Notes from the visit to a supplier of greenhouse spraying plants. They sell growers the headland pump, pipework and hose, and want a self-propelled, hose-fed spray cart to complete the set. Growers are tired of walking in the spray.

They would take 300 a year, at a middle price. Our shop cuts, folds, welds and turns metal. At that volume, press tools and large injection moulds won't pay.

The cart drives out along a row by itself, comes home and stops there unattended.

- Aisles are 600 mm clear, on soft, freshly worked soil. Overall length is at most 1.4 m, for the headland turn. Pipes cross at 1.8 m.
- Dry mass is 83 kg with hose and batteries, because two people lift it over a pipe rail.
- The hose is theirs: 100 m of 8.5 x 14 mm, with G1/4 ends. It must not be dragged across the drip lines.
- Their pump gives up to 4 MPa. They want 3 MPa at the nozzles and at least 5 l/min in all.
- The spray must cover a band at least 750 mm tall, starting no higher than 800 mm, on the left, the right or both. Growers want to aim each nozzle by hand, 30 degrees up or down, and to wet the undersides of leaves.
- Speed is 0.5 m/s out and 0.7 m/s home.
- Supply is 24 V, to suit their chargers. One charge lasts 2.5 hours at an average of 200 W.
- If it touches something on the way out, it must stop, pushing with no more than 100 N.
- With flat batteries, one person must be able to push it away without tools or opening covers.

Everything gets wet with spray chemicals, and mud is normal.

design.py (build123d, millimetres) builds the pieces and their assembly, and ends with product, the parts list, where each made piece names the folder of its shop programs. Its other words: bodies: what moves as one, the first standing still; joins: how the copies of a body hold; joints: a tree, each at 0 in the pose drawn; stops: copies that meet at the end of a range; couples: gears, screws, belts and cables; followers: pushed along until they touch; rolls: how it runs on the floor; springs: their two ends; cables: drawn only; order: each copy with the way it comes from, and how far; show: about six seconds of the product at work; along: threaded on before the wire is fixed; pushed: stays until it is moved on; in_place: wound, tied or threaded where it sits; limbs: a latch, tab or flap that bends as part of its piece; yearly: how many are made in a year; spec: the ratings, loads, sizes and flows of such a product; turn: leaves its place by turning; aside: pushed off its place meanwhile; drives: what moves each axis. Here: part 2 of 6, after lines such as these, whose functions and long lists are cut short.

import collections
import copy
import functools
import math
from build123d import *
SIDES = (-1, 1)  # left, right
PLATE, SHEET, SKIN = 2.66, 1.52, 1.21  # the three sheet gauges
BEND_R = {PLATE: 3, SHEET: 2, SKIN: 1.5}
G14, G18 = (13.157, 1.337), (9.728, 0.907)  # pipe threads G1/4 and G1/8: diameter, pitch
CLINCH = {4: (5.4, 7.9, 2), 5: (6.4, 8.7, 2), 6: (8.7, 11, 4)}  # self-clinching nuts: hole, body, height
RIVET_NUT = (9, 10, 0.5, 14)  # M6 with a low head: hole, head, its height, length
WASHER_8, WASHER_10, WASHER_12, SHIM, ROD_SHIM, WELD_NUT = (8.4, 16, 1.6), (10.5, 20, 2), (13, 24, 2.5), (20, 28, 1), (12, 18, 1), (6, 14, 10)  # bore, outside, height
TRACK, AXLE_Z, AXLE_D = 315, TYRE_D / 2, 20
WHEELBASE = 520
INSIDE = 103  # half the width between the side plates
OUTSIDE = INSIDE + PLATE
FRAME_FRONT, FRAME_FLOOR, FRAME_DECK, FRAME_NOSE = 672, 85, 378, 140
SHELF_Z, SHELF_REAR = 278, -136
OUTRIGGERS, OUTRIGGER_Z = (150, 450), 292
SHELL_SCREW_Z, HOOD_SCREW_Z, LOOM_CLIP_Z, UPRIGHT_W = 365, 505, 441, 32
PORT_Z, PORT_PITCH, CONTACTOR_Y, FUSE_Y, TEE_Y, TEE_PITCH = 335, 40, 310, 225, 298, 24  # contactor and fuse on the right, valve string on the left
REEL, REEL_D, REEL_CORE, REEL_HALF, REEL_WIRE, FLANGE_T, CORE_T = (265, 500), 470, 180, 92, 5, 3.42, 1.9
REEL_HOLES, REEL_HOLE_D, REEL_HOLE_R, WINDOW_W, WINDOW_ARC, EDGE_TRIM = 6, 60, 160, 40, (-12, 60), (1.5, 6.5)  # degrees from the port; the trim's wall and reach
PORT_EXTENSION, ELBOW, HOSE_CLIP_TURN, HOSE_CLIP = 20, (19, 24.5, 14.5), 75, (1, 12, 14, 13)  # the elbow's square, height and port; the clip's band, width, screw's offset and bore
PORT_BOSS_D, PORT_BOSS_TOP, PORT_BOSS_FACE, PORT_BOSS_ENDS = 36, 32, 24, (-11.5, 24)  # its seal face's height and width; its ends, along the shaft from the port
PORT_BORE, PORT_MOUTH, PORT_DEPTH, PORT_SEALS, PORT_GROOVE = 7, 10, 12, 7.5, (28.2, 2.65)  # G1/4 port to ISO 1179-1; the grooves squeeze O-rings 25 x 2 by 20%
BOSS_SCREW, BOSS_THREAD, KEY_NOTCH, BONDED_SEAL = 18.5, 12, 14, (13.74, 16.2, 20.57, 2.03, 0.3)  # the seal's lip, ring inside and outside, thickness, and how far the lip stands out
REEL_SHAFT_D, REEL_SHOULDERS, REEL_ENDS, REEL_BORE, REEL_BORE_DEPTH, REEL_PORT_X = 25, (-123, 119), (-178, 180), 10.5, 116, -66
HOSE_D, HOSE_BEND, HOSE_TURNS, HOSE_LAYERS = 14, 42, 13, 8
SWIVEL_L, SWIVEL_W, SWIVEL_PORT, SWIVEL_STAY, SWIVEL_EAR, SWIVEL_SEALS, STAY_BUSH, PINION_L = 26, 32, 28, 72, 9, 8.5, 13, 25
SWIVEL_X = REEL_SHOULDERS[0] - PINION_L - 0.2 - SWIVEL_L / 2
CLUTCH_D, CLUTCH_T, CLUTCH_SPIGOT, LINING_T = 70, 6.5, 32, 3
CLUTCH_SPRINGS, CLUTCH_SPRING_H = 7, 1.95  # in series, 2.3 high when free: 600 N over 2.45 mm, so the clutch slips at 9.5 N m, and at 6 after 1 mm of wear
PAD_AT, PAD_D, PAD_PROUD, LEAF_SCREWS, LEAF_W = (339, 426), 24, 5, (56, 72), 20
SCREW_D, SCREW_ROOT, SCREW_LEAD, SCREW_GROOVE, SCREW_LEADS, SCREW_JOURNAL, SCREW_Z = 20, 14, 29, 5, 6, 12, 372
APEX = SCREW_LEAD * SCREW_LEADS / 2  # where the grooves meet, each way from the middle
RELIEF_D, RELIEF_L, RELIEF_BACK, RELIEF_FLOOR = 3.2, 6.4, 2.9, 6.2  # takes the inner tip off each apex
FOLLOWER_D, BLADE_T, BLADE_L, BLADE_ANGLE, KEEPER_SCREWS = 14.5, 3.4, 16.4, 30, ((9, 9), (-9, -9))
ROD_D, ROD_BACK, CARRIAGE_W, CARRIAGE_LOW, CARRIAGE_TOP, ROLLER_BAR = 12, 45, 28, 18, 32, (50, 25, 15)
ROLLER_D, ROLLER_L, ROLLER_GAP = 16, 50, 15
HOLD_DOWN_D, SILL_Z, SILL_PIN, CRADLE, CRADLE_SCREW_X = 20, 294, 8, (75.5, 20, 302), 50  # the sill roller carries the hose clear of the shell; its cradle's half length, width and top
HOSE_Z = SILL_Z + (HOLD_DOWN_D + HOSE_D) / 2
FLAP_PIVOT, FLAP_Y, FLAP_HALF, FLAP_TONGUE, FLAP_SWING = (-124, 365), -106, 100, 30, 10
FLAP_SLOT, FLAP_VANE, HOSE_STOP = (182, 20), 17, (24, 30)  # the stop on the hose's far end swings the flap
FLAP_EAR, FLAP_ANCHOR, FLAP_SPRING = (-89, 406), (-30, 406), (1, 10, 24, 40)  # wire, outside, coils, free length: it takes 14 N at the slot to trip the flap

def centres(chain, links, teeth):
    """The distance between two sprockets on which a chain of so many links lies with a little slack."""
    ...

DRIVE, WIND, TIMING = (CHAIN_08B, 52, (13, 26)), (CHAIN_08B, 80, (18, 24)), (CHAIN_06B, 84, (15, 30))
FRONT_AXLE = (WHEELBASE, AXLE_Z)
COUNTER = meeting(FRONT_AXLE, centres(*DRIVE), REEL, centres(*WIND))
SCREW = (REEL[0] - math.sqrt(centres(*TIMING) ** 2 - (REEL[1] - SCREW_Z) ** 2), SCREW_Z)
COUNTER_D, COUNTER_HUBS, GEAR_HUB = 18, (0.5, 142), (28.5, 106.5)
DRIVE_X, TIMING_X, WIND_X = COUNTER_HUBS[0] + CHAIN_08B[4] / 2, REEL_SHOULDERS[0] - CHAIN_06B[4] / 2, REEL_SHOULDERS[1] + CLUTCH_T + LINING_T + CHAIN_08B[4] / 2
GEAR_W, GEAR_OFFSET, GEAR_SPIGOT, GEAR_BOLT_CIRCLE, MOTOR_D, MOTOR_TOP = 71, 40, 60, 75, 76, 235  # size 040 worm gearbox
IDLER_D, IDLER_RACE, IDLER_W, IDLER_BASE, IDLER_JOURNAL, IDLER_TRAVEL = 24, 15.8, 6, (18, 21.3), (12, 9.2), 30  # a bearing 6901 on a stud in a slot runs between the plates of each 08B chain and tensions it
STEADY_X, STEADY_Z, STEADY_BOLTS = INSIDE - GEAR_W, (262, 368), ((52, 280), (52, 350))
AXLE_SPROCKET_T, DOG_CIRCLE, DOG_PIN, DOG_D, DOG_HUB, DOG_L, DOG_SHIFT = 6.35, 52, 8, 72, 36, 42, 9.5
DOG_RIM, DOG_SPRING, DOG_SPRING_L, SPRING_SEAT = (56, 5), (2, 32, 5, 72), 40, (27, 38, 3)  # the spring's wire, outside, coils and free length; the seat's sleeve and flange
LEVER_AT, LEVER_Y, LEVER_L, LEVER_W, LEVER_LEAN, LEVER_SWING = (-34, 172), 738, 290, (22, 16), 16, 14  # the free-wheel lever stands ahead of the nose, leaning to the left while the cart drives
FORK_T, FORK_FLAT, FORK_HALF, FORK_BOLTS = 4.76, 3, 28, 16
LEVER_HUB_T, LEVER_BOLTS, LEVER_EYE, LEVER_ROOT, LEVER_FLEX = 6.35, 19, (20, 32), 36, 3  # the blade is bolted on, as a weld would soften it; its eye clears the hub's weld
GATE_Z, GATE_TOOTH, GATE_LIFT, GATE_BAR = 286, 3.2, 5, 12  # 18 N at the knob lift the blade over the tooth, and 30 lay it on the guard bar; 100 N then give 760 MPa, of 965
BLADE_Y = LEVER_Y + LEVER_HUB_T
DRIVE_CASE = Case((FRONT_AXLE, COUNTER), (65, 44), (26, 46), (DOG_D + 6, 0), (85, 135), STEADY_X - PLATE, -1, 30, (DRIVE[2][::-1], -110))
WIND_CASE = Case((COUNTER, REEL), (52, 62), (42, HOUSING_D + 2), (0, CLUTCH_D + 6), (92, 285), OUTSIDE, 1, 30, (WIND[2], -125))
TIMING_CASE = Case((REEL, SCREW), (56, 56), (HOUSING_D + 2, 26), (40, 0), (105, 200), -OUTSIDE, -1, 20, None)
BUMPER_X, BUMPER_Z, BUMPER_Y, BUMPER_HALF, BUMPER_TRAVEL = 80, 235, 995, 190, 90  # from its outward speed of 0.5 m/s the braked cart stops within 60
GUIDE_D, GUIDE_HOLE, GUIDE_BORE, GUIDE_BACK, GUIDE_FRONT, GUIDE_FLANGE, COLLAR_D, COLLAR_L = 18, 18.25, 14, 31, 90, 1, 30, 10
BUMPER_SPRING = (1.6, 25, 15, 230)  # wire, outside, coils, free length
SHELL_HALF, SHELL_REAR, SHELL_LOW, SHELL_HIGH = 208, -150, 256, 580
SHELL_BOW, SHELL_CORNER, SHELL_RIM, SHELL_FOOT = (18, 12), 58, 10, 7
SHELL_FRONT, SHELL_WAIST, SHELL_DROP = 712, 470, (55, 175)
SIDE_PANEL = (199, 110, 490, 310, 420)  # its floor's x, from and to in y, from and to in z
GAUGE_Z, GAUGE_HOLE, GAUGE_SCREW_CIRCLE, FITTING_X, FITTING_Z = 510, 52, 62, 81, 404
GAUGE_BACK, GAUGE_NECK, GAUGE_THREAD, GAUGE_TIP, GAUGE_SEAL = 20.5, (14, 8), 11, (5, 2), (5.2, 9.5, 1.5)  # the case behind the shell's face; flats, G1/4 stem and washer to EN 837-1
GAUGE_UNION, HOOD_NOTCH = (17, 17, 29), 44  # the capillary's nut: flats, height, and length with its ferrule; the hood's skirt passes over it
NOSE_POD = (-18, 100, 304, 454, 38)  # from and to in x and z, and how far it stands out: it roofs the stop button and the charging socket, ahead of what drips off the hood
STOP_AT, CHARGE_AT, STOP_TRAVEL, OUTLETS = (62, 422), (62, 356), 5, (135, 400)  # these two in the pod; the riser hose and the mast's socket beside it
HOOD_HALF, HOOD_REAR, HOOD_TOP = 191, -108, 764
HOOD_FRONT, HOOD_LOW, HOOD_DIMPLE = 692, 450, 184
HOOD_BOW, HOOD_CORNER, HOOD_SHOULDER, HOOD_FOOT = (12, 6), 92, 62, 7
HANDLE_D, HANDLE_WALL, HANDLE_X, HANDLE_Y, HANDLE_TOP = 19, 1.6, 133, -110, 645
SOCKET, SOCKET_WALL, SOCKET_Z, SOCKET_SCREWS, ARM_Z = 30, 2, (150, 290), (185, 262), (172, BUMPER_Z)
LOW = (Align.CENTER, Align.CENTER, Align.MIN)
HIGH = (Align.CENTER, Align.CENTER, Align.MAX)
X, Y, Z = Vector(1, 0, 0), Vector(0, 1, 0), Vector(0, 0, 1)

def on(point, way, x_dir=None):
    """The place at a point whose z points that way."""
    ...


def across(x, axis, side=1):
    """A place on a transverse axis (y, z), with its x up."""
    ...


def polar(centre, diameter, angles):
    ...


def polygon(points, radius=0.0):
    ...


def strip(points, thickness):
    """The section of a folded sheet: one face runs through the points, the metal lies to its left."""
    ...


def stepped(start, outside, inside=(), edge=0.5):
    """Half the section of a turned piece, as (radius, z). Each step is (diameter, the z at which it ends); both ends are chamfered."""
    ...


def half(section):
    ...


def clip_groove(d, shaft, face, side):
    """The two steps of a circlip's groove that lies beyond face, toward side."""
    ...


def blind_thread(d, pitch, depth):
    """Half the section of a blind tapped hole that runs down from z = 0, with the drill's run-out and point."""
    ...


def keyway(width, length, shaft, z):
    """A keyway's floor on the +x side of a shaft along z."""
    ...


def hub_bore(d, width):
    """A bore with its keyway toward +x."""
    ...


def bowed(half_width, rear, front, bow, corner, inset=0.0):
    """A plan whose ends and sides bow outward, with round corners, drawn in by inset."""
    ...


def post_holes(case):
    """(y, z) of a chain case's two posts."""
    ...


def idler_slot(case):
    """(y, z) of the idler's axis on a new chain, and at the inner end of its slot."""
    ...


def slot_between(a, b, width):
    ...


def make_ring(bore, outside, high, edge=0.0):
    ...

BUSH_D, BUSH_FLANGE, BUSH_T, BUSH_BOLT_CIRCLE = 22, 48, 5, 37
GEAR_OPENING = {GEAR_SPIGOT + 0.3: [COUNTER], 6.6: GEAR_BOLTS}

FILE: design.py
def chain_pins(drive, start, end):
    """Where a chain's pins lie, seen along the driver's axis as across() sets it, and the angle of a pin on each sprocket."""
    (pitch, *_), links, teeth = drive
    r1, r2 = (pitch / 2 / math.sin(math.pi / n) for n in teeth)
    distance, heading = centres(*drive), math.degrees(math.atan2(start[0] - end[0], end[1] - start[1]))
    a = math.asin((r1 - r2) / distance)
    run, wrap, lean = distance * math.cos(a) / pitch, teeth[1] * (0.5 - a / math.pi), math.degrees(a)
    back, pins = links - run - wrap - teeth[0] * (0.5 + a / math.pi), []  # the slack lies in the return strand
    for s in range(links):
        if s < run:
            pins.append(Vector(s * pitch, r1).rotate(Axis.Z, -lean))
        elif s < run + wrap:
            pins.append(X * distance + (Y * r2).rotate(Axis.Z, -lean - (s - run) * 360 / teeth[1]))
        elif s < run + wrap + back:
            pins.append(X * distance + Vector((run + wrap - s) * pitch * run / back, -r2).rotate(Axis.Z, lean))
        else:
            pins.append((Y * -r1).rotate(Axis.Z, lean - (s - run - wrap - back) * 360 / teeth[0]))
    return [p.rotate(Axis.Z, heading) for p in pins], (heading + 90 - lean, heading + 90 - lean + run % 1 * 360 / teeth[1])


DRIVE_RUN, WIND_RUN, TIMING_RUN = chain_pins(DRIVE, COUNTER, FRONT_AXLE), chain_pins(WIND, COUNTER, REEL), chain_pins(TIMING, REEL, SCREW)


def make_chain(drive, run):
    (pitch, roller, inner, high, _), pins = drive[0], run[0]
    places = [Location((p + q) / 2, (0, 0, math.degrees(math.atan2(q.Y - p.Y, q.X - p.X)))) for p, q in zip(pins, pins[1:] + pins[:1])]
    leaf = 0.125 * pitch
    with BuildPart() as chain:
        for links, z, wide in ((places[::2], inner / 2, high), (places[1::2], inner / 2 + leaf, 0.88 * high)):
            with BuildSketch(Plane.XY.offset(z), Plane.XY.offset(-z - leaf)):
                with Locations(*links):
                    SlotCenterToCenter(pitch, wide)
            extrude(amount=leaf)
        with BuildSketch():
            with Locations(*pins):
                Circle(roller / 2 - 0.02)
        extrude(amount=inner / 2, both=True)
    return chain.part


def teeth_outline(chain, teeth, phase):
    """A sprocket's outline to ISO 606, with a roller's seat at the angle phase."""
    pitch, roller = chain[:2]
    r, seat, spread = pitch / 2 / math.sin(math.pi / teeth), 0.505 * roller + 0.05, math.radians(62 - 45 / teeth)
    root, flank = Vector(r - seat, 0), Vector(r - seat * math.cos(spread), seat * math.sin(spread))
    tip = (X * (r + 0.19 * pitch)).rotate(Axis.Z, 0.88 * 180 / teeth)
    back = lambda p: Vector(p.X, -p.Y)
    gap = [Edge.make_line(back(tip), back(flank)), Edge.make_three_point_arc(back(flank), root, flank), Edge.make_line(flank, tip), Edge.make_line(tip, back(tip).rotate(Axis.Z, 360 / teeth))]
    return Face(Wire([e.rotate(Axis.Z, phase + k * 360 / teeth) for k in range(teeth) for e in gap]))


def make_sprocket(chain, teeth, phase, bore, key=0, hub=None):
    """A bought sprocket with its teeth about z = 0. hub: diameter, from, to."""
    with BuildPart() as sprocket:
        extrude(teeth_outline(chain, teeth, phase), chain[4] / 2, both=True)
        if hub:
            revolve(half(stepped(hub[1], [(hub[0], hub[2])])), Axis.Z)
        extrude(hub_bore(bore, key) if key else Face(Wire.make_circle(bore / 2)), 50, both=True, mode=Mode.SUBTRACT)
    return sprocket.part


FREEWHEEL_HALF = 7.5


def make_freewheel_hub():
    """The inner race and sprags of the freewheel sprocket."""
    with BuildPart() as hub:
        revolve(half(stepped(GEAR_HUB[1] - WIND_X, [(30, -FREEWHEEL_HALF), (42, FREEWHEEL_HALF), (30, COUNTER_HUBS[1] - WIND_X)])), Axis.Z)
        extrude(hub_bore(COUNTER_D, 6), 50, both=True, mode=Mode.SUBTRACT)
    return hub.part


def make_axle_sprocket():
    """Runs free on its bush; the collar's three dogs enter three of its six holes."""
    with BuildPart() as sprocket:
        extrude(teeth_outline(DRIVE[0], DRIVE[2][1], DRIVE_RUN[1][1]), AXLE_SPROCKET_T, dir=Z)
        Hole(13)
        with PolarLocations(DOG_CIRCLE / 2, 6):
            Hole(DOG_PIN / 2 + 0.25)
    return sprocket.part


def make_sprocket_bush():
    with BuildPart() as bush:
        revolve(half(stepped(-12, [(26, 0), (32, 3)], [(AXLE_D + 0.04, 3)])), Axis.Z)
    return bush.part


DOG_SECTION, DOG_HOLES = stepped(-DOG_L, [(DOG_RIM[0], DOG_RIM[1] - DOG_L), (DOG_HUB, -12), (DOG_D, 0)], [(AXLE_D + 0.03, 0)]), polar((0, 0), DOG_CIRCLE, (60, 180, 300))


def make_dog_collar():
    """Its spring holds the dogs in; the fork draws them by the rim."""
    with BuildPart() as collar:
        revolve(half(DOG_SECTION), Axis.Z)
        extrude(hub_bore(AXLE_D, 6), DOG_L, both=True, mode=Mode.SUBTRACT)
        with Locations(*DOG_HOLES):
            Cylinder(DOG_PIN / 2, 24, mode=Mode.SUBTRACT)
    return collar.part


def make_dog_spring():
    wire, outside = DOG_SPRING[:2]
    return make_ring(outside - 2 * wire, outside, DOG_SPRING_L)


SEAT_L = SPRING_SEAT[2] + DOG_SPRING_L - DOG_SHIFT
SEAT_SECTION = stepped(0, [SPRING_SEAT[1:], (SPRING_SEAT[0], SEAT_L)], [(AXLE_D + 0.1, SEAT_L)])


def make_spring_seat():
    """Guides the dogs' spring; its end stops the collar."""
    with BuildPart() as seat:
        revolve(half(SEAT_SECTION), Axis.Z)
    return seat.part


def make_dog_fork():
    """Flat, with y of the cart along x and the lever's axis at y = 0. Its tines end just below the axle's centre."""
    drop = LEVER_AT[1] - AXLE_Z
    with BuildPart() as fork:
        with BuildSketch() as outline:
            with Locations((0, 10)):
                Rectangle(2 * FORK_HALF, 10 + drop + 1.5, align=(Align.CENTER, Align.MAX))
            fillet(outline.vertices().group_by(Axis.Y)[-1], 6)
            with Locations((0, -drop - 5)):
                SlotCenterToCenter(10, DOG_HUB + 1, rotation=90, mode=Mode.SUBTRACT)
            with Locations(*[(s * FORK_BOLTS, 0) for s in SIDES]):
                Circle(3.3, mode=Mode.SUBTRACT)
        extrude(amount=FORK_T)
    return fork.part


LEVER_CLIP, LEVER_REAR = LEVER_Y - GUIDE_BACK - GUIDE_FRONT - 2 * GUIDE_FLANGE - 0.4, WHEELBASE - FORK_HALF
LEVER_SHAFT_SECTION = stepped(LEVER_REAR, [*clip_groove(12, ROD_D, LEVER_CLIP, -1), (ROD_D, BLADE_Y + 2)])


def make_lever_shaft():
    """z is y of the cart. The fork is bolted to the flat on its +x side."""
    with BuildPart() as shaft:
        revolve(half(LEVER_SHAFT_SECTION), Axis.Z)
        with Locations((FORK_FLAT, 0, LEVER_REAR)):
            Box(ROD_D, ROD_D, 2 * FORK_HALF + 1, align=(Align.MIN, Align.CENTER, Align.MIN), mode=Mode.SUBTRACT)
        with Locations(*[on((0, 0, WHEELBASE + s * FORK_BOLTS), X) for s in SIDES]):
            Cylinder(3, 2 * ROD_D, mode=Mode.SUBTRACT)  # M6
    return shaft.part


def lever_outline(play=0.0):
    root, tip = (w / 2 + play for w in LEVER_W)
    return polygon([(0, -root), (LEVER_L, -tip), (LEVER_L, tip), (0, root)])


LEVER_HOLES = [(s * LEVER_BOLTS, 0) for s in SIDES]


def make_lever_hub():
    """Welded on the shaft's end, and tapped M6 for the blade."""
    with BuildPart() as hub:
        with BuildSketch():
            SlotCenterToCenter(2 * LEVER_BOLTS, LEVER_W[0] + 4)
            Circle(ROD_D / 2 + 0.1, mode=Mode.SUBTRACT)
            with Locations(*LEVER_HOLES):
                Circle(3, mode=Mode.SUBTRACT)
        extrude(amount=LEVER_HUB_T)
    return hub.part


def make_dog_lever():
    """A flat blade of hard spring strip, along x from its shaft. It springs over the gate's tooth."""
    with BuildPart() as lever:
        with BuildSketch():
            add(lever_outline())
            Circle(LEVER_EYE[1] / 2)
            with Locations((-LEVER_BOLTS / 2, 0)):
                SlotCenterToCenter(LEVER_BOLTS, LEVER_W[0])
            with Locations((LEVER_L, 0)):
                Circle(LEVER_W[1] / 2)
            with Locations((LEVER_L, 0), *LEVER_HOLES):
                Circle(3.2, mode=Mode.SUBTRACT)
            Circle(LEVER_EYE[0] / 2, mode=Mode.SUBTRACT)
        extrude(amount=PLATE)
    return lever.part


def lever_edge(lean, side):
    """x of the lever's left or right edge where it comes nearest to that side in the gate's thickness."""
    cut = Rot(0, 0, 90 + lean) * lever_outline() & Pos(0, GATE_Z - LEVER_AT[1] + PLATE / 2) * Rectangle(2 * LEVER_L, PLATE)
    return LEVER_AT[0] + side * max(side * v.X for v in cut.vertices())


def make_lever_gate():
    """Welded round a corner of the mast's socket. The ends of its slot stop the lever, its tooth holds it in the free-wheel place until the knob is pulled forward, and its guard bar ends that pull."""
    left, right, catch = lever_edge(LEVER_LEAN, -1), lever_edge(LEVER_LEAN - LEVER_SWING, 1), lever_edge(LEVER_LEAN - LEVER_SWING, -1) - 0.1
    face, guard, socket = BLADE_Y - 0.2, BLADE_Y + PLATE + GATE_LIFT, SOCKET_Y - SOCKET / 2
    end, back, front = left - GATE_BAR, face - GATE_BAR, guard + GATE_BAR
    with BuildPart() as gate:
        with BuildSketch() as outline:
            add(polygon([(end, back), (-SOCKET / 2, back), (SOCKET / 2 - 5, socket - 10), (SOCKET / 2 - 5, socket), (-SOCKET / 2, socket), (-SOCKET / 2, front), (end, front)]))
            fillet(outline.vertices().group_by(Axis.X)[0], 6)
            add(polygon([(right, guard), (right, face), (catch, face), (catch, face + GATE_TOOTH), (catch - 1, face + GATE_TOOTH), (catch - 8, face), (left, face), (left, guard)]), mode=Mode.SUBTRACT)
        extrude(amount=PLATE)
    return gate.part


def make_ball_knob():
    with BuildPart() as knob:
        with Locations((0, 0, 10)):
            Sphere(12.5)
        split(bisect_by=Plane.XY)
        Cylinder(3, 11, align=LOW, mode=Mode.SUBTRACT)
    return knob.part


def make_gear_case():
    """z = 0 is its face against the side plate; x is up, and the worm lies toward +y."""
    with BuildPart() as case:
        with BuildSketch():
            with Locations((0, 10.75)):
                RectangleRounded(100, 121.5, 14)
        extrude(amount=-GEAR_W)
        with Locations(*[(0, y, -GEAR_W / 2) for y in (-50, 71.5)]):
            with Locations(*[(0, 0, z) for z in (-20, -10, 0, 10, 20)]):
                Box(66, 8, 5, mode=Mode.SUBTRACT)  # cooling ribs
        with Locations((0, 0, -GEAR_W / 2)):
            Cylinder(GEAR_SPIGOT / 2, GEAR_W + 5)
        with Locations(on((50, GEAR_OFFSET, -GEAR_W / 2), X)):
            Cylinder(26, 12, align=LOW)
            with Locations((0, 0, 12)):
                Cylinder(MOTOR_D / 2 + 2, 8, align=LOW)
        Cylinder(15.05, 3 * GEAR_W, mode=Mode.SUBTRACT)
        with Locations((0, 0, 0), (0, 0, 12 - GEAR_W)):
            with PolarLocations(GEAR_BOLT_CIRCLE / 2, 4, 45):
                Cylinder(3, 12, align=HIGH, mode=Mode.SUBTRACT)
    return case.part


IDLER_CLIP, IDLER_THREAD = IDLER_BASE[1] + IDLER_JOURNAL[1], 12
IDLER_STUD_SECTION = stepped(0, [IDLER_BASE, *clip_groove(12, IDLER_JOURNAL[0], IDLER_CLIP, 1), (IDLER_JOURNAL[0], IDLER_CLIP + 3.5)])


def make_idler_stud():
    """One M8 bolt from behind clamps it in its slot."""
    with BuildPart() as stud:
        revolve(half(IDLER_STUD_SECTION), Axis.Z)
        revolve(Rot(180, 0, 0) * blind_thread(8, 1.25, IDLER_THREAD), Axis.Z, mode=Mode.SUBTRACT)
    return stud.part


def make_gear_steady():
    """Ties the gear case's inner face to the front plate, against the drive chain's pull. Its tail carries that chain's case and idler."""
    (low, high), back, web, (y, z), idler = STEADY_Z, FRAME_FRONT - PLATE, STEADY_X - PLATE, post_holes(DRIVE_CASE)[0], idler_slot(DRIVE_CASE)
    with BuildPart() as steady:
        extrude(Plane.XY.offset(low) * strip([(STEADY_BOLTS[0][0] + 13, back), (web, back), (web, back - 30)], PLATE), high - low, dir=Z)
        with BuildSketch(Plane.YZ.offset(web)):
            add(polygon([(back - 15, low), (back - 15, high), (COUNTER[0] - 50, high), (COUNTER[0] - 50, low), (y - 14, z - 14), (idler[0][0] + 14, z - 14), (idler[0][0] + 14, low)], 8))
            add(slot_between(*idler, 8.5), mode=Mode.SUBTRACT)
            for d, places in (*GEAR_OPENING.items(), (CLINCH[5][0], post_holes(DRIVE_CASE))):
                with Locations(*places):
                    Circle(d / 2, mode=Mode.SUBTRACT)
        extrude(amount=PLATE)
        with Locations(*[(x, back, z) for x, z in STEADY_BOLTS]):
            Cylinder(CLINCH[6][0] / 2, 4 * PLATE, rotation=(90, 0, 0), mode=Mode.SUBTRACT)
    return steady.part


def make_gear_output():
    with BuildPart() as output:
        revolve(half(stepped(GEAR_HUB[0] - INSIDE, [(30, GEAR_HUB[1] - INSIDE)])), Axis.Z)
        extrude(hub_bore(COUNTER_D, 6), 100, both=True, mode=Mode.SUBTRACT)
    return output.part


def make_motor():
    """Stands on the gear case's flange, along z from the countershaft's height."""
    with BuildPart() as motor:
        revolve(half(stepped(70, [(MOTOR_D + 2, 82), (MOTOR_D, MOTOR_TOP - 28), (MOTOR_D + 2, MOTOR_TOP)], edge=1)), Axis.Z)
        with Locations((0, 0, MOTOR_TOP - 14)):
            Cylinder(8, MOTOR_D + 12, rotation=(90, 0, 0))  # brush caps
    return motor.part


def make_motor_brake():
    with BuildPart() as brake:
        revolve(half(stepped(MOTOR_TOP, [(56, MOTOR_TOP + 4), (50, MOTOR_TOP + 9), (56, MOTOR_TOP + 29)], edge=1)), Axis.Z)
    return brake.part


# ---------------------------------------------------------------- Chain cases


def in_case(case, point):
    """A point (y, z) in a case's own axes, whose x runs from the first shaft to the second."""
    first, second = (Vector(shaft) for shaft in case.shafts)
    way, to = (second - first).normalized(), Vector(point) - first
    return Vector(way.dot(to), way.cross(to).Z * case.side)


def case_corners(case, grow):
    """The corners inside a case's wall, grown by so much. One flank bulges round the idler."""
    rounds = [(in_case(case, shaft), r) for shaft, r in zip(case.shafts, case.radii)]
    idler = [(in_case(case, idler_slot(case)[0]), IDLER_D / 2 + 4)] if case.idler else []
    angles = [0, 45, 135, 180, 225, 315]
    for s in SIDES:
        row = [rounds[0], *(r for r in idler if r[0].Y * s > 0), rounds[1]]
        angles += [math.degrees(math.atan2((b - a).Y, (b - a).X) + s * math.acos((ra - rb) / (b - a).length)) % 360 for (a, ra), (b, rb) in zip(row, row[1:])]
    normals = [X.rotate(Axis.Z, a) for a in sorted(angles)]
    reach = lambda n: max(centre.dot(n) + r for centre, r in rounds + idler) + grow
    return [(u.cross(Z) * reach(v) - v.cross(Z) * reach(u)) / v.cross(u).Z for u, v in zip(normals, normals[1:] + normals[:1])]


def case_holes(case, on_shafts):
    return [(x, d) for x, d in (*zip((0, math.dist(*case.shafts)), on_shafts), *((x, 5.5) for x in case.posts)) if d]


def make_case_tray(case):
    """Its walls reach up to the lid."""
    rim = BEND_R[SKIN] + 1
    corners, wall = case_corners(case, -rim), strip([(0, 0), (rim + SKIN, 0), (rim + SKIN, SKIN + case.depth - 0.5)], SKIN)
    with BuildPart() as tray:
        extrude(polygon(corners), SKIN, dir=Z)
        for a, b in zip(corners, corners[1:] + corners[:1]):
            way = (b - a).normalized()
            extrude(Plane(a + way, way.cross(Z), -way) * wall, (b - a).length - 2, dir=way)
        for x, d in case_holes(case, case.tray):
            with Locations((x, 0)):
                Hole(d / 2)
        if case.idler:
            extrude(slot_between(*(in_case(case, p) for p in idler_slot(case)), IDLER_BASE[0] + 1), SKIN, dir=Z, mode=Mode.SUBTRACT)
    return tray.part


def make_case_lid(case):
    """With its two screws out it swings or slides aside on its shaft, and the chain lies open."""
    with BuildPart() as lid:
        extrude(polygon(case_corners(case, SKIN), 4), SKIN, dir=Z)
        for x, d in case_holes(case, case.lid):
            with Locations((x, 0)):
                Hole(d / 2)
    return lid.part


def make_drive_tray():
    return make_case_tray(DRIVE_CASE)


def make_drive_lid():
    return make_case_lid(DRIVE_CASE)


def make_winding_tray():
    return make_case_tray(WIND_CASE)


def make_winding_lid():
    return make_case_lid(WIND_CASE)


def make_timing_tray():
    return make_case_tray(TIMING_CASE)


def make_timing_lid():
    return make_case_lid(TIMING_CASE)


# ---------------------------------------------------------------- Bumper

BUMPER_SWEEP, BUMPER_BEND = 30, 60
BUMPER_ROD_L = BUMPER_Y + 4 - (FRAME_FRONT - GUIDE_BACK - GUIDE_FLANGE - COLLAR_L - 2)
COLLAR_SECTION = stepped(0, [(COLLAR_D, COLLAR_L)], [(ROD_D + 0.1, COLLAR_L)])


def bent_path(corners, radius):
    """A tube's centre line through the corners, bent at each to the radius."""
    corners, edges = [Vector(c) for c in corners], []
    here = corners[0]
    for corner, after in zip(corners[1:], corners[2:]):
        u, v = (corner - here).normalized(), (after - corner).normalized()
        cut = radius * math.tan(math.radians(u.get_angle(v)) / 2)
        edges += [Edge.make_line(here, corner - u * cut), Edge.make_tangent_arc(corner - u * cut, u, corner + v * cut)]
        here = corner + v * cut
    return Wire([*edges, Edge.make_line(here, corners[-1])])


BUMPER_CORNERS = [(s * x, y, 0) for s, x, y in ((-1, BUMPER_HALF, -60 * math.tan(math.radians(BUMPER_SWEEP))), (-1, BUMPER_HALF - 60, 0), (1, BUMPER_HALF - 60, 0),
                                                (1, BUMPER_HALF, -60 * math.tan(math.radians(BUMPER_SWEEP))))]


def make_bumper_bow():
    path = bent_path(BUMPER_CORNERS, BUMPER_BEND)
    with BuildPart() as bow:
        with BuildSketch(Plane(path @ 0, z_dir=path % 0)):
            Circle(HANDLE_D / 2)
            Circle(HANDLE_D / 2 - HANDLE_WALL, mode=Mode.SUBTRACT)
        sweep(path=path)
        with Locations(*[on((s * BUMPER_X, 0, 0), -Y) for s in SIDES]):
            Cylinder(ROD_D / 2 + 0.05, HANDLE_D, align=LOW, mode=Mode.SUBTRACT)
    return bow.part


def make_bumper_rod():
    return make_ring(0, ROD_D, BUMPER_ROD_L)


def make_bumper_guide():
    return make_ring(GUIDE_BORE, GUIDE_D, GUIDE_BACK + GUIDE_FRONT)


def make_guide_bush():
    with BuildPart() as bush:
        revolve(half(stepped(GUIDE_FLANGE - 12, [(GUIDE_BORE, 0), (20, GUIDE_FLANGE)], [(ROD_D + 0.06, GUIDE_FLANGE)], 0.2)), Axis.Z)
    return bush.part


def make_bumper_collar():
    with BuildPart() as collar:
        revolve(half(COLLAR_SECTION), Axis.Z)
        with Locations(on((0, 0, COLLAR_L / 2), X)):
            Cylinder(3, COLLAR_D, align=LOW, mode=Mode.SUBTRACT)  # M6
    return collar.part


BUMPER_SPRING_L = GUIDE_FRONT + GUIDE_FLANGE + BUMPER_TRAVEL


def make_bumper_spring():
    wire, outside = BUMPER_SPRING[:2]
    return make_ring(outside - 2 * wire, outside, BUMPER_SPRING_L)


# ---------------------------------------------------------------- Reel

REEL_HUB_D, REEL_HUB_IN, SWIVEL_FIT = 40, 78, 19.96
REEL_HUB_SECTION = stepped(REEL_HUB_IN, [(REEL_HUB_D, REEL_HALF - 4), (REEL_HUB_D + 8, REEL_HALF), (REEL_HUB_D, REEL_HALF + FLANGE_T + 3), (31, INSIDE - 0.5)], [(REEL_SHAFT_D + 0.03, INSIDE - 0.5)])
REEL_CLIP = INSIDE + 12.3  # just beyond the bearings
SEAL_GROOVES = [[(SWIVEL_FIT, SWIVEL_X + s * SWIVEL_SEALS - 1.325), (16.6, SWIVEL_X + s * SWIVEL_SEALS + 1.325)] for s in SIDES]
REEL_SHAFT_STEPS = stepped(REEL_ENDS[0], [*clip_groove(20, SWIVEL_FIT, SWIVEL_X - SWIVEL_L / 2 - 0.1, -1), *SEAL_GROOVES[0], (SWIVEL_FIT, SWIVEL_X - 3), (16, SWIVEL_X + 3), *SEAL_GROOVES[1],
                                          (SWIVEL_FIT, REEL_SHOULDERS[0]), *clip_groove(25, REEL_SHAFT_D, -REEL_CLIP, -1), *clip_groove(25, REEL_SHAFT_D, REEL_CLIP, 1),
                                          (REEL_SHAFT_D, REEL_SHOULDERS[1]), (20, REEL_ENDS[1])], edge=1)
SEAL_RAMP = [(REEL_SHAFT_D / 2 - 0.8, REEL_SHOULDERS[0]), (REEL_SHAFT_D / 2, REEL_SHOULDERS[0] + 2.2)]  # 20 degrees; it leads the shaft into the port boss's O-rings
REEL_SHAFT_SECTION = [p for corner in REEL_SHAFT_STEPS for p in (SEAL_RAMP if corner == (REEL_SHAFT_D / 2, REEL_SHOULDERS[0]) else [corner])]
REEL_KEYS = [(6, 20, 20, REEL_SHOULDERS[0] - PINION_L / 2), (8, 20, REEL_SHAFT_D, 90), (6, 20, 20, WIND_X)]
BOSS_SCREW_X, PLUG_THREAD = REEL_PORT_X + BOSS_SCREW, 14.3


def make_reel_flange():
    with BuildPart() as flange:
        with BuildSketch():
            Circle(REEL_D / 2 - REEL_WIRE)
            Circle(REEL_HUB_D / 2 + 0.15, mode=Mode.SUBTRACT)
            with PolarLocations(REEL_HOLE_R, REEL_HOLES):
                Circle(REEL_HOLE_D / 2, mode=Mode.SUBTRACT)
        extrude(amount=FLANGE_T)
    return flange.part


def make_reel_rim():
    """A wire hoop round the flange's edge, which spares the hose."""
    with BuildPart() as rim:
        Torus((REEL_D - REEL_WIRE) / 2, REEL_WIRE / 2)
    return rim.part


def core_sector(inner, outer, x_from, x_to, angles):
    """A piece of a ring about the reel's axis, between two angles from the port."""
    return Solid.revolve(Rot(0, 0, -angles[1]) * half([(inner, x_from), (outer, x_from), (outer, x_to), (inner, x_to)]), angles[1] - angles[0], Axis.Z)


CLIP_SCREW_X = REEL_PORT_X - HOSE_CLIP[2]


def make_reel_core():
    """Rolled, with its seam toward -x and the shaft's port toward +x. Through the window, spanners reach the hose's elbow and end, and through its notch a key reaches the port boss's screw."""
    with BuildPart() as core:
        with BuildSketch(Plane.XY.offset(-REEL_HALF)):
            Circle(REEL_CORE / 2)
            Circle(REEL_CORE / 2 - CORE_T, mode=Mode.SUBTRACT)
        extrude(amount=2 * REEL_HALF)
        add(core_sector(REEL_CORE / 2 - 5, REEL_CORE / 2 + 5, REEL_PORT_X - WINDOW_W / 2, REEL_PORT_X + WINDOW_W / 2, WINDOW_ARC), mode=Mode.SUBTRACT)
        with Locations(on((0, 0, BOSS_SCREW_X), X)):
            Cylinder(KEY_NOTCH / 2, REEL_CORE, align=LOW, mode=Mode.SUBTRACT)
        with Locations(on((0, 0, CLIP_SCREW_X), X.rotate(Axis.Z, -HOSE_CLIP_TURN), Z)):
            Cylinder(RIVET_NUT[0] / 2, REEL_CORE, align=LOW, mode=Mode.SUBTRACT)
    return core.part


def make_edge_trim():
    """A rubber U on the window's edge, which lies at +x; the sheet runs on toward -y."""
    (wall, reach), r, half_w = EDGE_TRIM, REEL_CORE / 2, WINDOW_W / 2 - 0.5
    with BuildPart() as trim:
        add(core_sector(r - CORE_T - wall, r + wall, -half_w, half_w, (-math.degrees(wall / r), math.degrees(reach / r))))
        add(core_sector(r - CORE_T, r, -half_w, half_w, (0, 30)), mode=Mode.SUBTRACT)
    return trim.part


def make_hose_clip():
    """Its screw stands at the origin, and the hose, which it squeezes by 1 mm, runs along y on the +x side."""
    band, width, offset, bore = HOSE_CLIP
    with BuildPart() as clip:
        with BuildSketch(Plane.XZ):
            with Locations((-width / 2, 0)):
                Rectangle(offset + width / 2, 2 * band, align=Align.MIN)
            with Locations((offset, HOSE_D / 2 + band + 0.05)):
                Circle(HOSE_D / 2 + band)
                Circle(bore / 2, mode=Mode.SUBTRACT)
        extrude(amount=width / 2, both=True)
        Cylinder(3.2, 6 * band, mode=Mode.SUBTRACT)
    return clip.part


PORT_BOSS_FIT = REEL_SHAFT_D + 0.04
PORT_BOSS_SECTION = stepped(PORT_BOSS_ENDS[0], [(PORT_BOSS_D, PORT_BOSS_ENDS[1])], [(PORT_BOSS_FIT, PORT_BOSS_ENDS[1])])


def port_boss_outline():
    """A ring round the shaft, with flanks that rise to the seal face at +x."""
    r, corner = PORT_BOSS_D / 2, Vector(PORT_BOSS_TOP, PORT_BOSS_FACE / 2)
    foot = (corner.normalized() * r).rotate(Axis.Z, math.degrees(math.acos(r / corner.length)))
    points = [foot, corner, Vector(corner.X, -corner.Y), Vector(foot.X, -foot.Y)]
    return Face(Wire([Edge.make_three_point_arc(points[0], (-r, 0), points[-1]), *(Edge.make_line(b, a) for a, b in zip(points, points[1:]))]))


def make_port_boss():
    """A banjo over the shaft's cross hole, between two O-rings. It has a full G1/4 port with a seal face, and its bore carries the hose's pull. One screw fixes it to the shaft."""
    (start, end), port = PORT_BOSS_ENDS, on((PORT_BOSS_TOP, 0, 0), X)
    with BuildPart() as boss:
        extrude(Pos(0, 0, start) * port_boss_outline(), end - start, dir=Z)
        Hole(PORT_BOSS_FIT / 2)
        chamfer(boss.edges().filter_by(GeomType.CIRCLE).group_by(SortBy.RADIUS)[0], 0.5)
        with Locations(*[(0, 0, s * PORT_SEALS) for s in SIDES]):
            Cylinder(PORT_GROOVE[0] / 2, PORT_GROOVE[1], mode=Mode.SUBTRACT)
        revolve(port * blind_thread(*G14, PORT_DEPTH), Axis(port), mode=Mode.SUBTRACT)
        for z, d in ((0, PORT_BORE), (BOSS_SCREW, 6.4)):
            with Locations(on((0, 0, z), X)):
                Cylinder(d / 2, PORT_BOSS_TOP, align=LOW, mode=Mode.SUBTRACT)
    return boss.part


def make_bonded_seal_lip():
    lip, web, _, thick, proud = BONDED_SEAL
    r, w = lip / 2, web / 2
    side = [(r, 0.3 * thick), (r + (w - r) / 4, -proud), ((r + w) / 2, -proud), (w, 0)]
    with BuildPart() as seal:
        revolve(half(side + [(x, thick - z) for x, z in side[::-1]]), Axis.Z)
    return seal.part

def make_port_extension():
    """Brings the boss's port out to the core's window: G1/4 male at z = 0, female at the far end. Its hexagon covers the bonded seal."""
    with BuildPart() as extension:
        with BuildSketch():
            RegularPolygon(11, 6, major_radius=False, rotation=30)
        extrude(amount=PORT_EXTENSION)
        revolve(half(stepped(-PORT_DEPTH, [(G14[0], 1)])), Axis.Z)
        Cylinder(PORT_BORE / 2, 3 * PORT_EXTENSION, mode=Mode.SUBTRACT)
        with Locations((0, 0, PORT_EXTENSION)):
            Cylinder(G14[0] / 2, 11, align=HIGH, mode=Mode.SUBTRACT)
    return extension.part


def make_hose_elbow():
    """G1/4 male at z = 0, female toward +y."""
    side, high, port = ELBOW
    with BuildPart() as elbow:
        Box(side, side, high, align=LOW)
        chamfer(elbow.faces().sort_by(Axis.Z)[-1].edges(), 1)
        Cylinder(G14[0] / 2, 9, align=HIGH)
        with Locations((0, 0, port)):
            Cylinder(3.5, high + 9, align=HIGH, mode=Mode.SUBTRACT)
        with Locations(on((0, side / 2, port), Y)):
            Cylinder(G14[0] / 2, 11, align=HIGH, mode=Mode.SUBTRACT)
    return elbow.part


def make_reel_hub():
    with BuildPart() as hub:
        revolve(half(REEL_HUB_SECTION), Axis.Z)
        extrude(hub_bore(REEL_SHAFT_D, 8), 2 * INSIDE, both=True, mode=Mode.SUBTRACT)
    return hub.part


def make_reel_shaft():
    """Hollow from the swivel to the cross hole under the port boss, whose countersink spares the O-rings. The right end is threaded M20 x 1.5 for the clutch's two nuts, the left tapped M12 x 1.5."""
    with BuildPart() as shaft:
        revolve(half(REEL_SHAFT_SECTION), Axis.Z)
        extrude([keyway(*k) for k in REEL_KEYS], 6, dir=X, mode=Mode.SUBTRACT)
        start, r = REEL_ENDS[0], REEL_BORE / 2
        revolve(half([(0, start), (6, start), (6, start + PLUG_THREAD), (r, start + PLUG_THREAD), (r, start + REEL_BORE_DEPTH), (0, start + REEL_BORE_DEPTH + 0.6 * r)]), Axis.Z, mode=Mode.SUBTRACT)
        with Locations(on((0, 0, SWIVEL_X), X)):
            Cylinder(2.5, 12, align=LOW, mode=Mode.SUBTRACT)
        port, screw = (on((REEL_SHAFT_D / 2, 0, x), X) for x in (REEL_PORT_X, BOSS_SCREW_X))
        mouth = [(0, 0), (PORT_MOUTH / 2, 0), (PORT_BORE / 2, (PORT_BORE - PORT_MOUTH) / 2), (PORT_BORE / 2, -REEL_SHAFT_D / 2), (0, -REEL_SHAFT_D / 2 - 0.3 * PORT_BORE)]
        revolve(port * half(mouth), Axis(port), mode=Mode.SUBTRACT)
        revolve(screw * blind_thread(6, 1, BOSS_THREAD), Axis(screw), mode=Mode.SUBTRACT)
    return shaft.part


def make_shaft_plug():
    with BuildPart() as plug:
        revolve(half(stepped(-12, [(12, 0), (17, 3)])), Axis.Z)
        with BuildSketch(Plane.XY.offset(3)):
            RegularPolygon(3, 6, major_radius=False)
        extrude(amount=-7, mode=Mode.SUBTRACT)
    return plug.part


def make_wound_hose():
    pitch, top = (2 * REEL_HALF - 1) / HOSE_TURNS, REEL_CORE / 2 + (HOSE_LAYERS - 0.5) * HOSE_D
    with BuildPart() as hose:
        with BuildSketch(Plane.XZ):
            with Locations(((REEL_CORE / 2 + top) / 2, 0)):
                Rectangle(top - REEL_CORE / 2, 2 * REEL_HALF - 1)
            with Locations((top, 0)):
                with GridLocations(0, pitch, 1, HOSE_TURNS):
                    Circle(HOSE_D / 2)
        revolve(axis=Axis.Z)
        add(core_sector(REEL_CORE / 2 - 1, REEL_CORE / 2 + HOSE_D + 4, -REEL_HALF, REEL_PORT_X + WINDOW_W / 2 + 2, (WINDOW_ARC[0] - 6, HOSE_CLIP_TURN + 10)), mode=Mode.SUBTRACT)  # it rides over the clip
    return hose.part


SWIVEL_BORE = [(10, -SWIVEL_L / 2), (10, -4.5), (10.6, -2.8), (10.6, 2.8), (10, 4.5), (10, SWIVEL_L / 2 - 1.7), (10.6, SWIVEL_L / 2)]  # ramps of 20 degrees spare the O-rings


def make_swivel():
    """Rides on the shaft's O-rings. Its G1/4 port faces the rear (+y) and opens into a recess, and its ear lies on the stay."""
    with BuildPart() as swivel:
        with BuildSketch(Plane.XY.offset(-SWIVEL_L / 2)) as body:
            with Locations((0, SWIVEL_PORT)):
                RectangleRounded(SWIVEL_W, SWIVEL_PORT + SWIVEL_W / 2, 6, align=(Align.CENTER, Align.MAX))
        extrude(amount=SWIVEL_L)
        with BuildSketch(Plane.XY.offset(SWIVEL_L / 2)) as ear:
            add(body.sketch_local)
            with Locations((0, -SWIVEL_STAY / 2)):
                SlotCenterToCenter(SWIVEL_STAY, 22, rotation=90)
            fillet(ear.vertices().filter_by(lambda v: abs(abs(v.X) - 11) < 0.01 and v.Y > -SWIVEL_W), 7)
        extrude(amount=-SWIVEL_EAR)
        revolve(half([(0, -SWIVEL_L / 2), *SWIVEL_BORE, (0, SWIVEL_L / 2)]), Axis.Z, mode=Mode.SUBTRACT)
        with Locations((0, -SWIVEL_STAY)):
            Hole(STAY_BUSH / 2)
        port = on((0, SWIVEL_PORT, 0), Y)
        revolve(port * blind_thread(*G14, 10), Axis(port), mode=Mode.SUBTRACT)
        with Locations(port):
            Cylinder(2.5, SWIVEL_PORT, align=HIGH, mode=Mode.SUBTRACT)
    return swivel.part


CLUTCH_L = CLUTCH_T + LINING_T + 2  # the spigots butt only when half of each lining is worn away
CLUTCH_SECTION = stepped(0, [(CLUTCH_D, CLUTCH_T), (CLUTCH_SPIGOT - 0.1, CLUTCH_L)], [(20.03, CLUTCH_L)])


def make_clutch_disc():
    """Two of these, keyed to the shaft, squeeze the linings on the sprocket, which rides on their spigots."""
    with BuildPart() as disc:
        revolve(half(CLUTCH_SECTION), Axis.Z)
        extrude(hub_bore(20, 6), 20, both=True, mode=Mode.SUBTRACT)
    return disc.part


LINING_SECTION = stepped(0, [(CLUTCH_D - 1, LINING_T)], [(CLUTCH_SPIGOT + 0.3, LINING_T)], 0)


def make_clutch_lining():
    with BuildPart() as lining:
        revolve(half(LINING_SECTION), Axis.Z)
    return lining.part


def make_clutch_spring():
    with BuildPart() as spring:
        revolve(half([(19, 0), (20, 0), (20, 1), (11.2, CLUTCH_SPRING_H), (10.2, CLUTCH_SPRING_H), (10.2, CLUTCH_SPRING_H - 1)]), Axis.Z)
    return spring.part


PAD_L, LEAF_T, LEAF_KNEE, LEAF_PRELOAD = OUTSIDE + PAD_PROUD - REEL_HALF - FLANGE_T, 0.76, 44, 7
PAD_SECTION = [(0, 0), (PAD_D / 2 - 1, 0), (PAD_D / 2, 1), (PAD_D / 2, PAD_L - 3), (3, PAD_L), (0, PAD_L)]
BEND_R[LEAF_T] = 4


def make_drag_pad():
    with BuildPart() as pad:
        revolve(half(PAD_SECTION), Axis.Z)
    return pad.part


def make_drag_leaf():
    """Lies on the side plate at z = 0, along x from the pad, and presses the pad on the reel's flange."""
    rise = PAD_PROUD / (LEAF_KNEE - 3)
    with BuildPart() as leaf:
        extrude(Plane.XZ * strip([(-8, (LEAF_KNEE + 8) * rise), (LEAF_KNEE, 0), (LEAF_SCREWS[1] + 9, 0)], LEAF_T), LEAF_W / 2, both=True)
        with Locations(*[(x, 0) for x in LEAF_SCREWS]):
            Cylinder(2.75, 4, mode=Mode.SUBTRACT)
    return leaf.part


# ---------------------------------------------------------------- Traverse and outlet

SCREW_SHOULDER, SCREW_FIT, SCREW_KEY = INSIDE - 1.5, SCREW_JOURNAL - 0.04, (4, 10, SCREW_JOURNAL, -126)
SCREW_ENDS, SCREW_CLIP, BUSH_END = (-135.5, 120), -132.5, 119
SCREW_SECTION = stepped(SCREW_ENDS[0], [*clip_groove(12, SCREW_FIT, SCREW_CLIP, -1), (SCREW_FIT, -SCREW_SHOULDER), (SCREW_D, SCREW_SHOULDER), (SCREW_FIT, SCREW_ENDS[1])])


def make_traverse_screw():
    """A right-hand and a left-hand groove meet in a V at each end, whose outer wall swings the follower's blade over."""
    with BuildPart() as screw:
        revolve(half(SCREW_SECTION), Axis.Z)
        with BuildSketch(Plane.YZ.offset(RELIEF_FLOOR)):
            with Locations(*[(0, s * (APEX - RELIEF_BACK)) for s in SIDES]):
                SlotCenterToCenter(RELIEF_L, RELIEF_D)
        extrude(amount=SCREW_D, mode=Mode.SUBTRACT)
        groove = half([(SCREW_ROOT / 2 + 0.01, -SCREW_GROOVE / 2), (SCREW_D / 2 + 1, -SCREW_GROOVE / 2), (SCREW_D / 2 + 1, SCREW_GROOVE / 2), (SCREW_ROOT / 2 + 0.01, SCREW_GROOVE / 2)])
        for left, deeper in ((False, 0), (True, 0.01)):
            turn = Solid.sweep(groove.moved(Pos(deeper, 0, 0)), Wire([Edge.make_helix(SCREW_LEAD, SCREW_LEAD, SCREW_D / 2, lefthand=left)]), is_frenet=True)
            for k in range(SCREW_LEADS):
                add(turn.moved(Pos(0, 0, k * SCREW_LEAD - APEX)), mode=Mode.SUBTRACT, clean=False)
        extrude(keyway(*SCREW_KEY), 6, dir=X, mode=Mode.SUBTRACT, clean=False)
    return screw.part


BUSH_LAND = 8  # so short that the journal can lean 0.7 degrees in a frame that welding has drawn
BUSH_SECTION = stepped(-PLATE - 1, [(BUSH_D, 0), (BUSH_FLANGE, BUSH_T), (20, BUSH_END - OUTSIDE)], [(SCREW_JOURNAL + 1, BUSH_END - OUTSIDE - BUSH_LAND), (SCREW_JOURNAL + 0.06, BUSH_END - OUTSIDE)])
BUSH_HOLES = polar((0, 0), BUSH_BOLT_CIRCLE, (0, 180))


def make_screw_bush():
    with BuildPart() as bush:
        revolve(half(BUSH_SECTION), Axis.Z)
        with Locations(*BUSH_HOLES):
            Hole(2.75)
    return bush.part


ROD_CLIP = OUTSIDE + ROD_SHIM[2] / 2  # a shim at one end sets the end play
ROD_SECTION = stepped(-ROD_CLIP - 4, [*clip_groove(12, ROD_D, -ROD_CLIP, -1), *clip_groove(12, ROD_D, ROD_CLIP, 1), (ROD_D, ROD_CLIP + 4)])


def make_guide_rod():
    """One steadies the carriage, the flap hangs on another, and the hold-down roller runs on the third."""
    with BuildPart() as rod:
        revolve(half(ROD_SECTION), Axis.Z)
    return rod.part


BAR_SCREWS, BAR_THREAD, KEEPER_THREAD, ROD_HOLE = (ROD_BACK - 7.5, ROD_BACK + 7.5), 11, 9.5, 13


def carriage_outline():
    return polygon([(-CARRIAGE_LOW, -17), (CARRIAGE_TOP, -17), (CARRIAGE_TOP, 15), (13, 32), (13, ROD_BACK + 16), (-CARRIAGE_LOW, ROD_BACK + 16)], 6)


def make_carriage():
    """It slides on the screw, close to the follower; the rod, with more play, only keeps it upright. The screw runs along z, the rod lies toward +y, and x is up."""
    with BuildPart() as carriage:
        extrude(carriage_outline(), CARRIAGE_W / 2, both=True)
        Hole(SCREW_D / 2 + 0.1)
        with Locations((0, ROD_BACK)):
            Hole(ROD_HOLE / 2)
        with Locations(on((0, 0, 0), X)):
            Cylinder(FOLLOWER_D / 2, CARRIAGE_TOP, align=LOW, mode=Mode.SUBTRACT)
        for y, z in KEEPER_SCREWS:
            hole = on((CARRIAGE_TOP, y, z), X)
            revolve(hole * blind_thread(4, 0.7, KEEPER_THREAD), Axis(hole), mode=Mode.SUBTRACT)
        for y in BAR_SCREWS:
            hole = on((-CARRIAGE_LOW, y, 0), -X)
            revolve(hole * blind_thread(5, 0.8, BAR_THREAD), Axis(hole), mode=Mode.SUBTRACT)
    return carriage.part


FOLLOWER_Z = (SCREW_ROOT / 2 + 0.1, SCREW_D / 2 + 0.4, CARRIAGE_TOP - 0.2)  # blade, shoulder and top, from the screw's axis
FOLLOWER_SECTION = stepped(FOLLOWER_Z[0], [(FOLLOWER_D - 0.1, FOLLOWER_Z[2])], edge=0.3)


def blade_outline():
    return Face(Wire([Edge.make_three_point_arc((s * BLADE_L / 2, 0), (0, s * BLADE_T / 2), (-s * BLADE_L / 2, 0)) for s in SIDES]))


def make_follower():
    """Its boat-shaped blade runs along x, long enough to bridge the crossings of the grooves."""
    with BuildPart() as follower:
        revolve(half(FOLLOWER_SECTION), Axis.Z)
        with BuildSketch(Plane.XY.offset(FOLLOWER_Z[1])):
            Circle(BLADE_L)
            add(blade_outline(), mode=Mode.SUBTRACT)
        extrude(amount=-SCREW_D, mode=Mode.SUBTRACT)
    return follower.part


def make_follower_keeper():
    with BuildPart() as keeper:
        with BuildSketch():
            RectangleRounded(CARRIAGE_W, CARRIAGE_W, 5)
            with Locations(*KEEPER_SCREWS):
                Circle(2.25, mode=Mode.SUBTRACT)
        extrude(amount=SHEET)
    return keeper.part


ROLLER_X = (ROLLER_GAP + ROLLER_D) / 2
ROLLER_SECTION = stepped(0.3, [(ROLLER_D, ROLLER_L - 0.3)], [(8.2, ROLLER_L - 0.3)])


def make_roller_bar():
    with BuildPart() as bar:
        Box(*ROLLER_BAR, align=HIGH)
        with Locations(*[(s * ROLLER_X, 0) for s in SIDES]):
            Hole(3)  # M6
        with Locations(*[(0, y - ROD_BACK) for y in BAR_SCREWS]):
            Hole(2.75)
    return bar.part


def make_roller():
    with BuildPart() as roller:
        revolve(half(ROLLER_SECTION), Axis.Z)
    return roller.part


HOLD_DOWN_SECTION = stepped(1 - INSIDE, [(HOLD_DOWN_D, INSIDE - 1)], [(ROD_D + 0.3, INSIDE - 1)])


def make_hold_down_roller():
    with BuildPart() as roller:
        revolve(half(HOLD_DOWN_SECTION), Axis.Z)
    return roller.part


def make_flap():
    """Hangs inside the outlet from its pivot at the origin. When the hose stop swings it against its spring, its right vane leaves the sensor."""
    face, low, back, ear = FLAP_Y - FLAP_PIVOT[0], SHELF_Z + 3 - FLAP_PIVOT[1], -11, FLAP_EAR[1] - FLAP_PIVOT[1]
    with BuildPart() as flap:
        extrude(Plane.XY.offset(low) * strip([(FLAP_HALF, back), (FLAP_HALF, face), (-FLAP_HALF, face), (-FLAP_HALF, back)], PLATE), 12 - low, dir=Z)
        extrude(Plane.YZ * polygon([(back, low), (face - FLAP_VANE, low), (face - FLAP_VANE, -30), (back, -12)]), FLAP_HALF, both=True, mode=Mode.SUBTRACT)
        with BuildSketch(Plane.XZ.offset(-face)):
            with Locations((0, low)):
                RectangleRounded(FLAP_TONGUE, 22, 2)
            with Locations((FLAP_EAR[0], ear + 5)):
                RectangleRounded(10, ear, 4, align=(Align.CENTER, Align.MAX))
            with Locations((FLAP_EAR[0], ear)):
                Circle(1.75, mode=Mode.SUBTRACT)  # for the spring's hook
        extrude(amount=PLATE)
        with BuildSketch(Plane.XZ.offset(-face)):
            with Locations((0, HOSE_Z - FLAP_PIVOT[1])):
                SlotOverall(*FLAP_SLOT)
        extrude(amount=PLATE, mode=Mode.SUBTRACT)
        Cylinder(ROD_D / 2 + 0.2, 3 * FLAP_HALF, rotation=(0, 90, 0), mode=Mode.SUBTRACT)
    return flap.part


FLAP_SPRING_L, ANCHOR_L = FLAP_ANCHOR[0] - 2 - FLAP_Y, FLAP_EAR[0] + INSIDE - CLINCH[5][2]


def make_flap_spring():
    wire, outside = FLAP_SPRING[:2]
    return make_ring(outside - 2 * wire, outside, FLAP_SPRING_L)


def make_spring_anchor():
    """M5, with a groove for the hook."""
    with BuildPart() as anchor:
        with BuildSketch():
            RegularPolygon(4, 6, major_radius=False)
        extrude(amount=4)
        revolve(half(stepped(-6, [(5, 0), (4, ANCHOR_L + 5.5), (7, ANCHOR_L + 7.5)])), Axis.Z)
    return anchor.part


SILL_HALF = CRADLE[0] - SHEET - 0.5
SILL_SECTION, SILL_CLIP = stepped(-SILL_HALF, [(HOLD_DOWN_D, SILL_HALF)], [(SILL_PIN + 0.3, SILL_HALF)]), CRADLE[0] + 0.2
SILL_PIN_SECTION = stepped(-SILL_CLIP - 3, [*clip_groove(8, SILL_PIN, -SILL_CLIP, -1), *clip_groove(8, SILL_PIN, SILL_CLIP, 1), (SILL_PIN, SILL_CLIP + 3)])


def make_sill_roller():
    with BuildPart() as roller:
        revolve(half(SILL_SECTION), Axis.Z)
    return roller.part


def make_sill_pin():
    with BuildPart() as pin:
        revolve(half(SILL_PIN_SECTION), Axis.Z)
    return pin.part


def make_sill_cradle():
    """z = 0 lies on the shelf."""
    end, wide, top = CRADLE
    with BuildPart() as cradle:
        extrude(Plane.XZ * strip([(-end, top - SHELF_Z), (-end, 0), (end, 0), (end, top - SHELF_Z)], SHEET), wide / 2, both=True)
        fillet(cradle.edges().filter_by(Axis.X).group_by(Axis.Z)[-1], 7)
        with Locations((0, 0, SILL_Z - SHELF_Z)):
            Cylinder(SILL_PIN / 2 + 0.1, 3 * end, rotation=(0, 90, 0), mode=Mode.SUBTRACT)
        with Locations(*[(s * CRADLE_SCREW_X, 0) for s in SIDES]):
            Cylinder(CLINCH[5][0] / 2, 4 * SHEET, mode=Mode.SUBTRACT)
    return cradle.part


def make_hose_stop():
    """Clamped on the hose, with its cone toward the cart at z = 0, so that it rides in over the sill."""
    d, length = HOSE_STOP
    with BuildPart() as stop:
        revolve(half([(HOSE_D / 2, 0), (HOSE_D / 2 + 0.5, 0), (d / 2, 12), (d / 2, length - 2), (d / 2 - 2, length), (HOSE_D / 2, length)]), Axis.Z)
    return stop.part


# ---------------------------------------------------------------- Valve string

TEE, TEE_AXIS, TEE_TOP = (40, 40, 54), 40, 28  # up, along and out from the plate; the bore's distance from the plate and from the top
PIPE_X = -OUTSIDE - TEE_AXIS


def make_tee_block():
    """Stands on the side plate at z = 0. The liquid passes along y, and the gauge's port is on top (+x), between the screws."""
    with BuildPart() as tee:
        with Locations((TEE_TOP - TEE[0] / 2, 0)):
            Box(*TEE, align=LOW)
        with Locations((0, 0, TEE_AXIS)):
            Cylinder(5.9, TEE[1], rotation=(90, 0, 0), mode=Mode.SUBTRACT)
        with Locations(*[on((0, s * TEE[1] / 2, TEE_AXIS), Y * s) for s in SIDES]):
            Cylinder(G14[0] / 2, 11, align=HIGH, mode=Mode.SUBTRACT)
        with Locations(on((TEE_TOP, 0, TEE_AXIS), X)):
            Cylinder(4.4, TEE_TOP, align=HIGH, mode=Mode.SUBTRACT)
            Cylinder(G18[0] / 2, 10, align=HIGH, mode=Mode.SUBTRACT)
        with Locations(*[(PORT_PITCH / 2, s * TEE_PITCH / 2) for s in SIDES]):
            Cylinder(2.75, TEE[2], align=LOW, mode=Mode.SUBTRACT)
    return tee.part


INLINE_L = 48


def make_inline_body():
    """The body of the strainer, and of the valve: G1/4 male at z = 0, female at the far end."""
    with BuildPart() as body:
        Box(26, 26, INLINE_L, align=LOW)
        fillet(body.edges().filter_by(Axis.Z), 5)
        Cylinder(G14[0] / 2, 9, align=HIGH)
        Cylinder(3.5, 3 * INLINE_L, mode=Mode.SUBTRACT)
        with Locations((0, 0, INLINE_L)):
            Cylinder(G14[0] / 2, 11, align=HIGH, mode=Mode.SUBTRACT)
    return body.part


def make_strainer_bowl():
    with BuildPart() as bowl:
        revolve(half(stepped(13, [(34, 22), (28, 54)], edge=3)), Axis.Z)
    return bowl.part


def make_valve_coil():
    with BuildPart() as coil:
        revolve(half(stepped(13, [(18, 17), (34, 55), (12, 61)])), Axis.Z)
        with Locations((0, 0, 38)):
            Box(30, 24, 24, align=(Align.MIN, Align.CENTER, Align.CENTER))  # its plug
    return coil.part


def make_gauge_nipple():
    with BuildPart() as nipple:
        with BuildSketch():
            RegularPolygon(6.5, 6, major_radius=False)
        extrude(amount=6)
        revolve(half(stepped(-7, [(G18[0], 0), (8, 18)])), Axis.Z)
        Cylinder(1.5, 40, mode=Mode.SUBTRACT)
    return nipple.part


UNION_THREAD = GAUGE_THREAD - 1


def make_gauge_union():
    """The capillary's other end: a G1/4 swivel nut, open at z = 0, whose seat presses a washer on the gauge's stem."""
    (flats, high, length), seat = GAUGE_UNION, UNION_THREAD + GAUGE_SEAL[2]
    with BuildPart() as union:
        with BuildSketch():
            RegularPolygon(flats / 2, 6, major_radius=False)
        extrude(amount=high)
        revolve(half(stepped(0, [(8, length)])), Axis.Z)
        revolve(half(stepped(0, [(G14[0], seat), (GAUGE_TIP[0] + 0.5, seat + 2), (3, length)], edge=0)), Axis.Z, mode=Mode.SUBTRACT)
    return union.part


# ---------------------------------------------------------------- Shells and handle


def shell_plan(inset=0.0):
    return bowed(SHELL_HALF, SHELL_REAR, SHELL_FRONT, SHELL_BOW, SHELL_CORNER, inset)


def hood_plan(inset=0.0):
    return bowed(HOOD_HALF, HOOD_REAR, HOOD_FRONT, HOOD_BOW, HOOD_CORNER, inset)


def shell_profile(inset=0.0):
    """The red shell from the side: high at the rear, waist high further on."""
    face = polygon([(-300, 0), (900, 0), (900, SHELL_WAIST), (SHELL_DROP[1], SHELL_WAIST), (SHELL_DROP[0], SHELL_HIGH), (-300, SHELL_HIGH)])
    face = face.fillet_2d(30, [v for v in face.vertices() if v.X in SHELL_DROP])
    return Plane.YZ * (Face(face.outer_wire().offset_2d(-inset)) if inset else face)


def shell_pad(x, z, front=False):
    """The place on the red shell's rear or front wall at x and z, looking outward."""
    span, bow = SHELL_HALF - SHELL_BOW[1], SHELL_BOW[0]
    radius, way = (span**2 + bow**2) / (2 * bow), 1 if front else -1
    normal = Vector(x, way * math.sqrt(radius**2 - x**2)) / radius
    return on(Vector(0, (SHELL_FRONT if front else SHELL_REAR) - way * radius, z) + normal * radius, normal, Z.cross(normal))


GAUGE, KEY_SWITCH, REAR_STOP = shell_pad(0, GAUGE_Z), shell_pad(-FITTING_X, FITTING_Z), shell_pad(FITTING_X, FITTING_Z)
RISER_HOLE, MAST_SOCKET = (shell_pad(s * OUTLETS[0], OUTLETS[1], front=True) for s in SIDES)
STOP_BUTTON, CHARGE_SOCKET = (on((x, SHELL_FRONT + NOSE_POD[4], z), Y, -X) for x, z in (STOP_AT, CHARGE_AT))
PANEL_FITTINGS, COVER_HOLE = (KEY_SWITCH, CHARGE_SOCKET, MAST_SOCKET, REAR_STOP), 11  # the screws' holes leave the shells room to grow
GAUGE_SCREWS = [GAUGE * Pos(*p) for p in polar((0, 0), GAUGE_SCREW_CIRCLE, (90, 210, 330))]
SHELL_HOLES = [*((p, 20.5) for p in PANEL_FITTINGS), (STOP_BUTTON, 22.5), (RISER_HOLE, 24), *((p, 2.2) for p in GAUGE_SCREWS),
               *((on((s * HANDLE_X, HANDLE_Y, SHELL_HIGH), Z), HANDLE_D + 2) for s in SIDES),
               *((across(s * SIDE_PANEL[0], (y, SHELL_SCREW_Z), s), COVER_HOLE) for s in SIDES for y in OUTRIGGERS)]
HOOD_HOLES = [across(s * HOOD_DIMPLE, (y, HOOD_SCREW_Z), s) for s in SIDES for y in OUTRIGGERS]
SHELL_TRIM, HOOD_TRIM, HOOD_GAP = SHELL_FOOT + 0.5, HOOD_FOOT + 1, 4  # the gap takes 1% of the hood's length
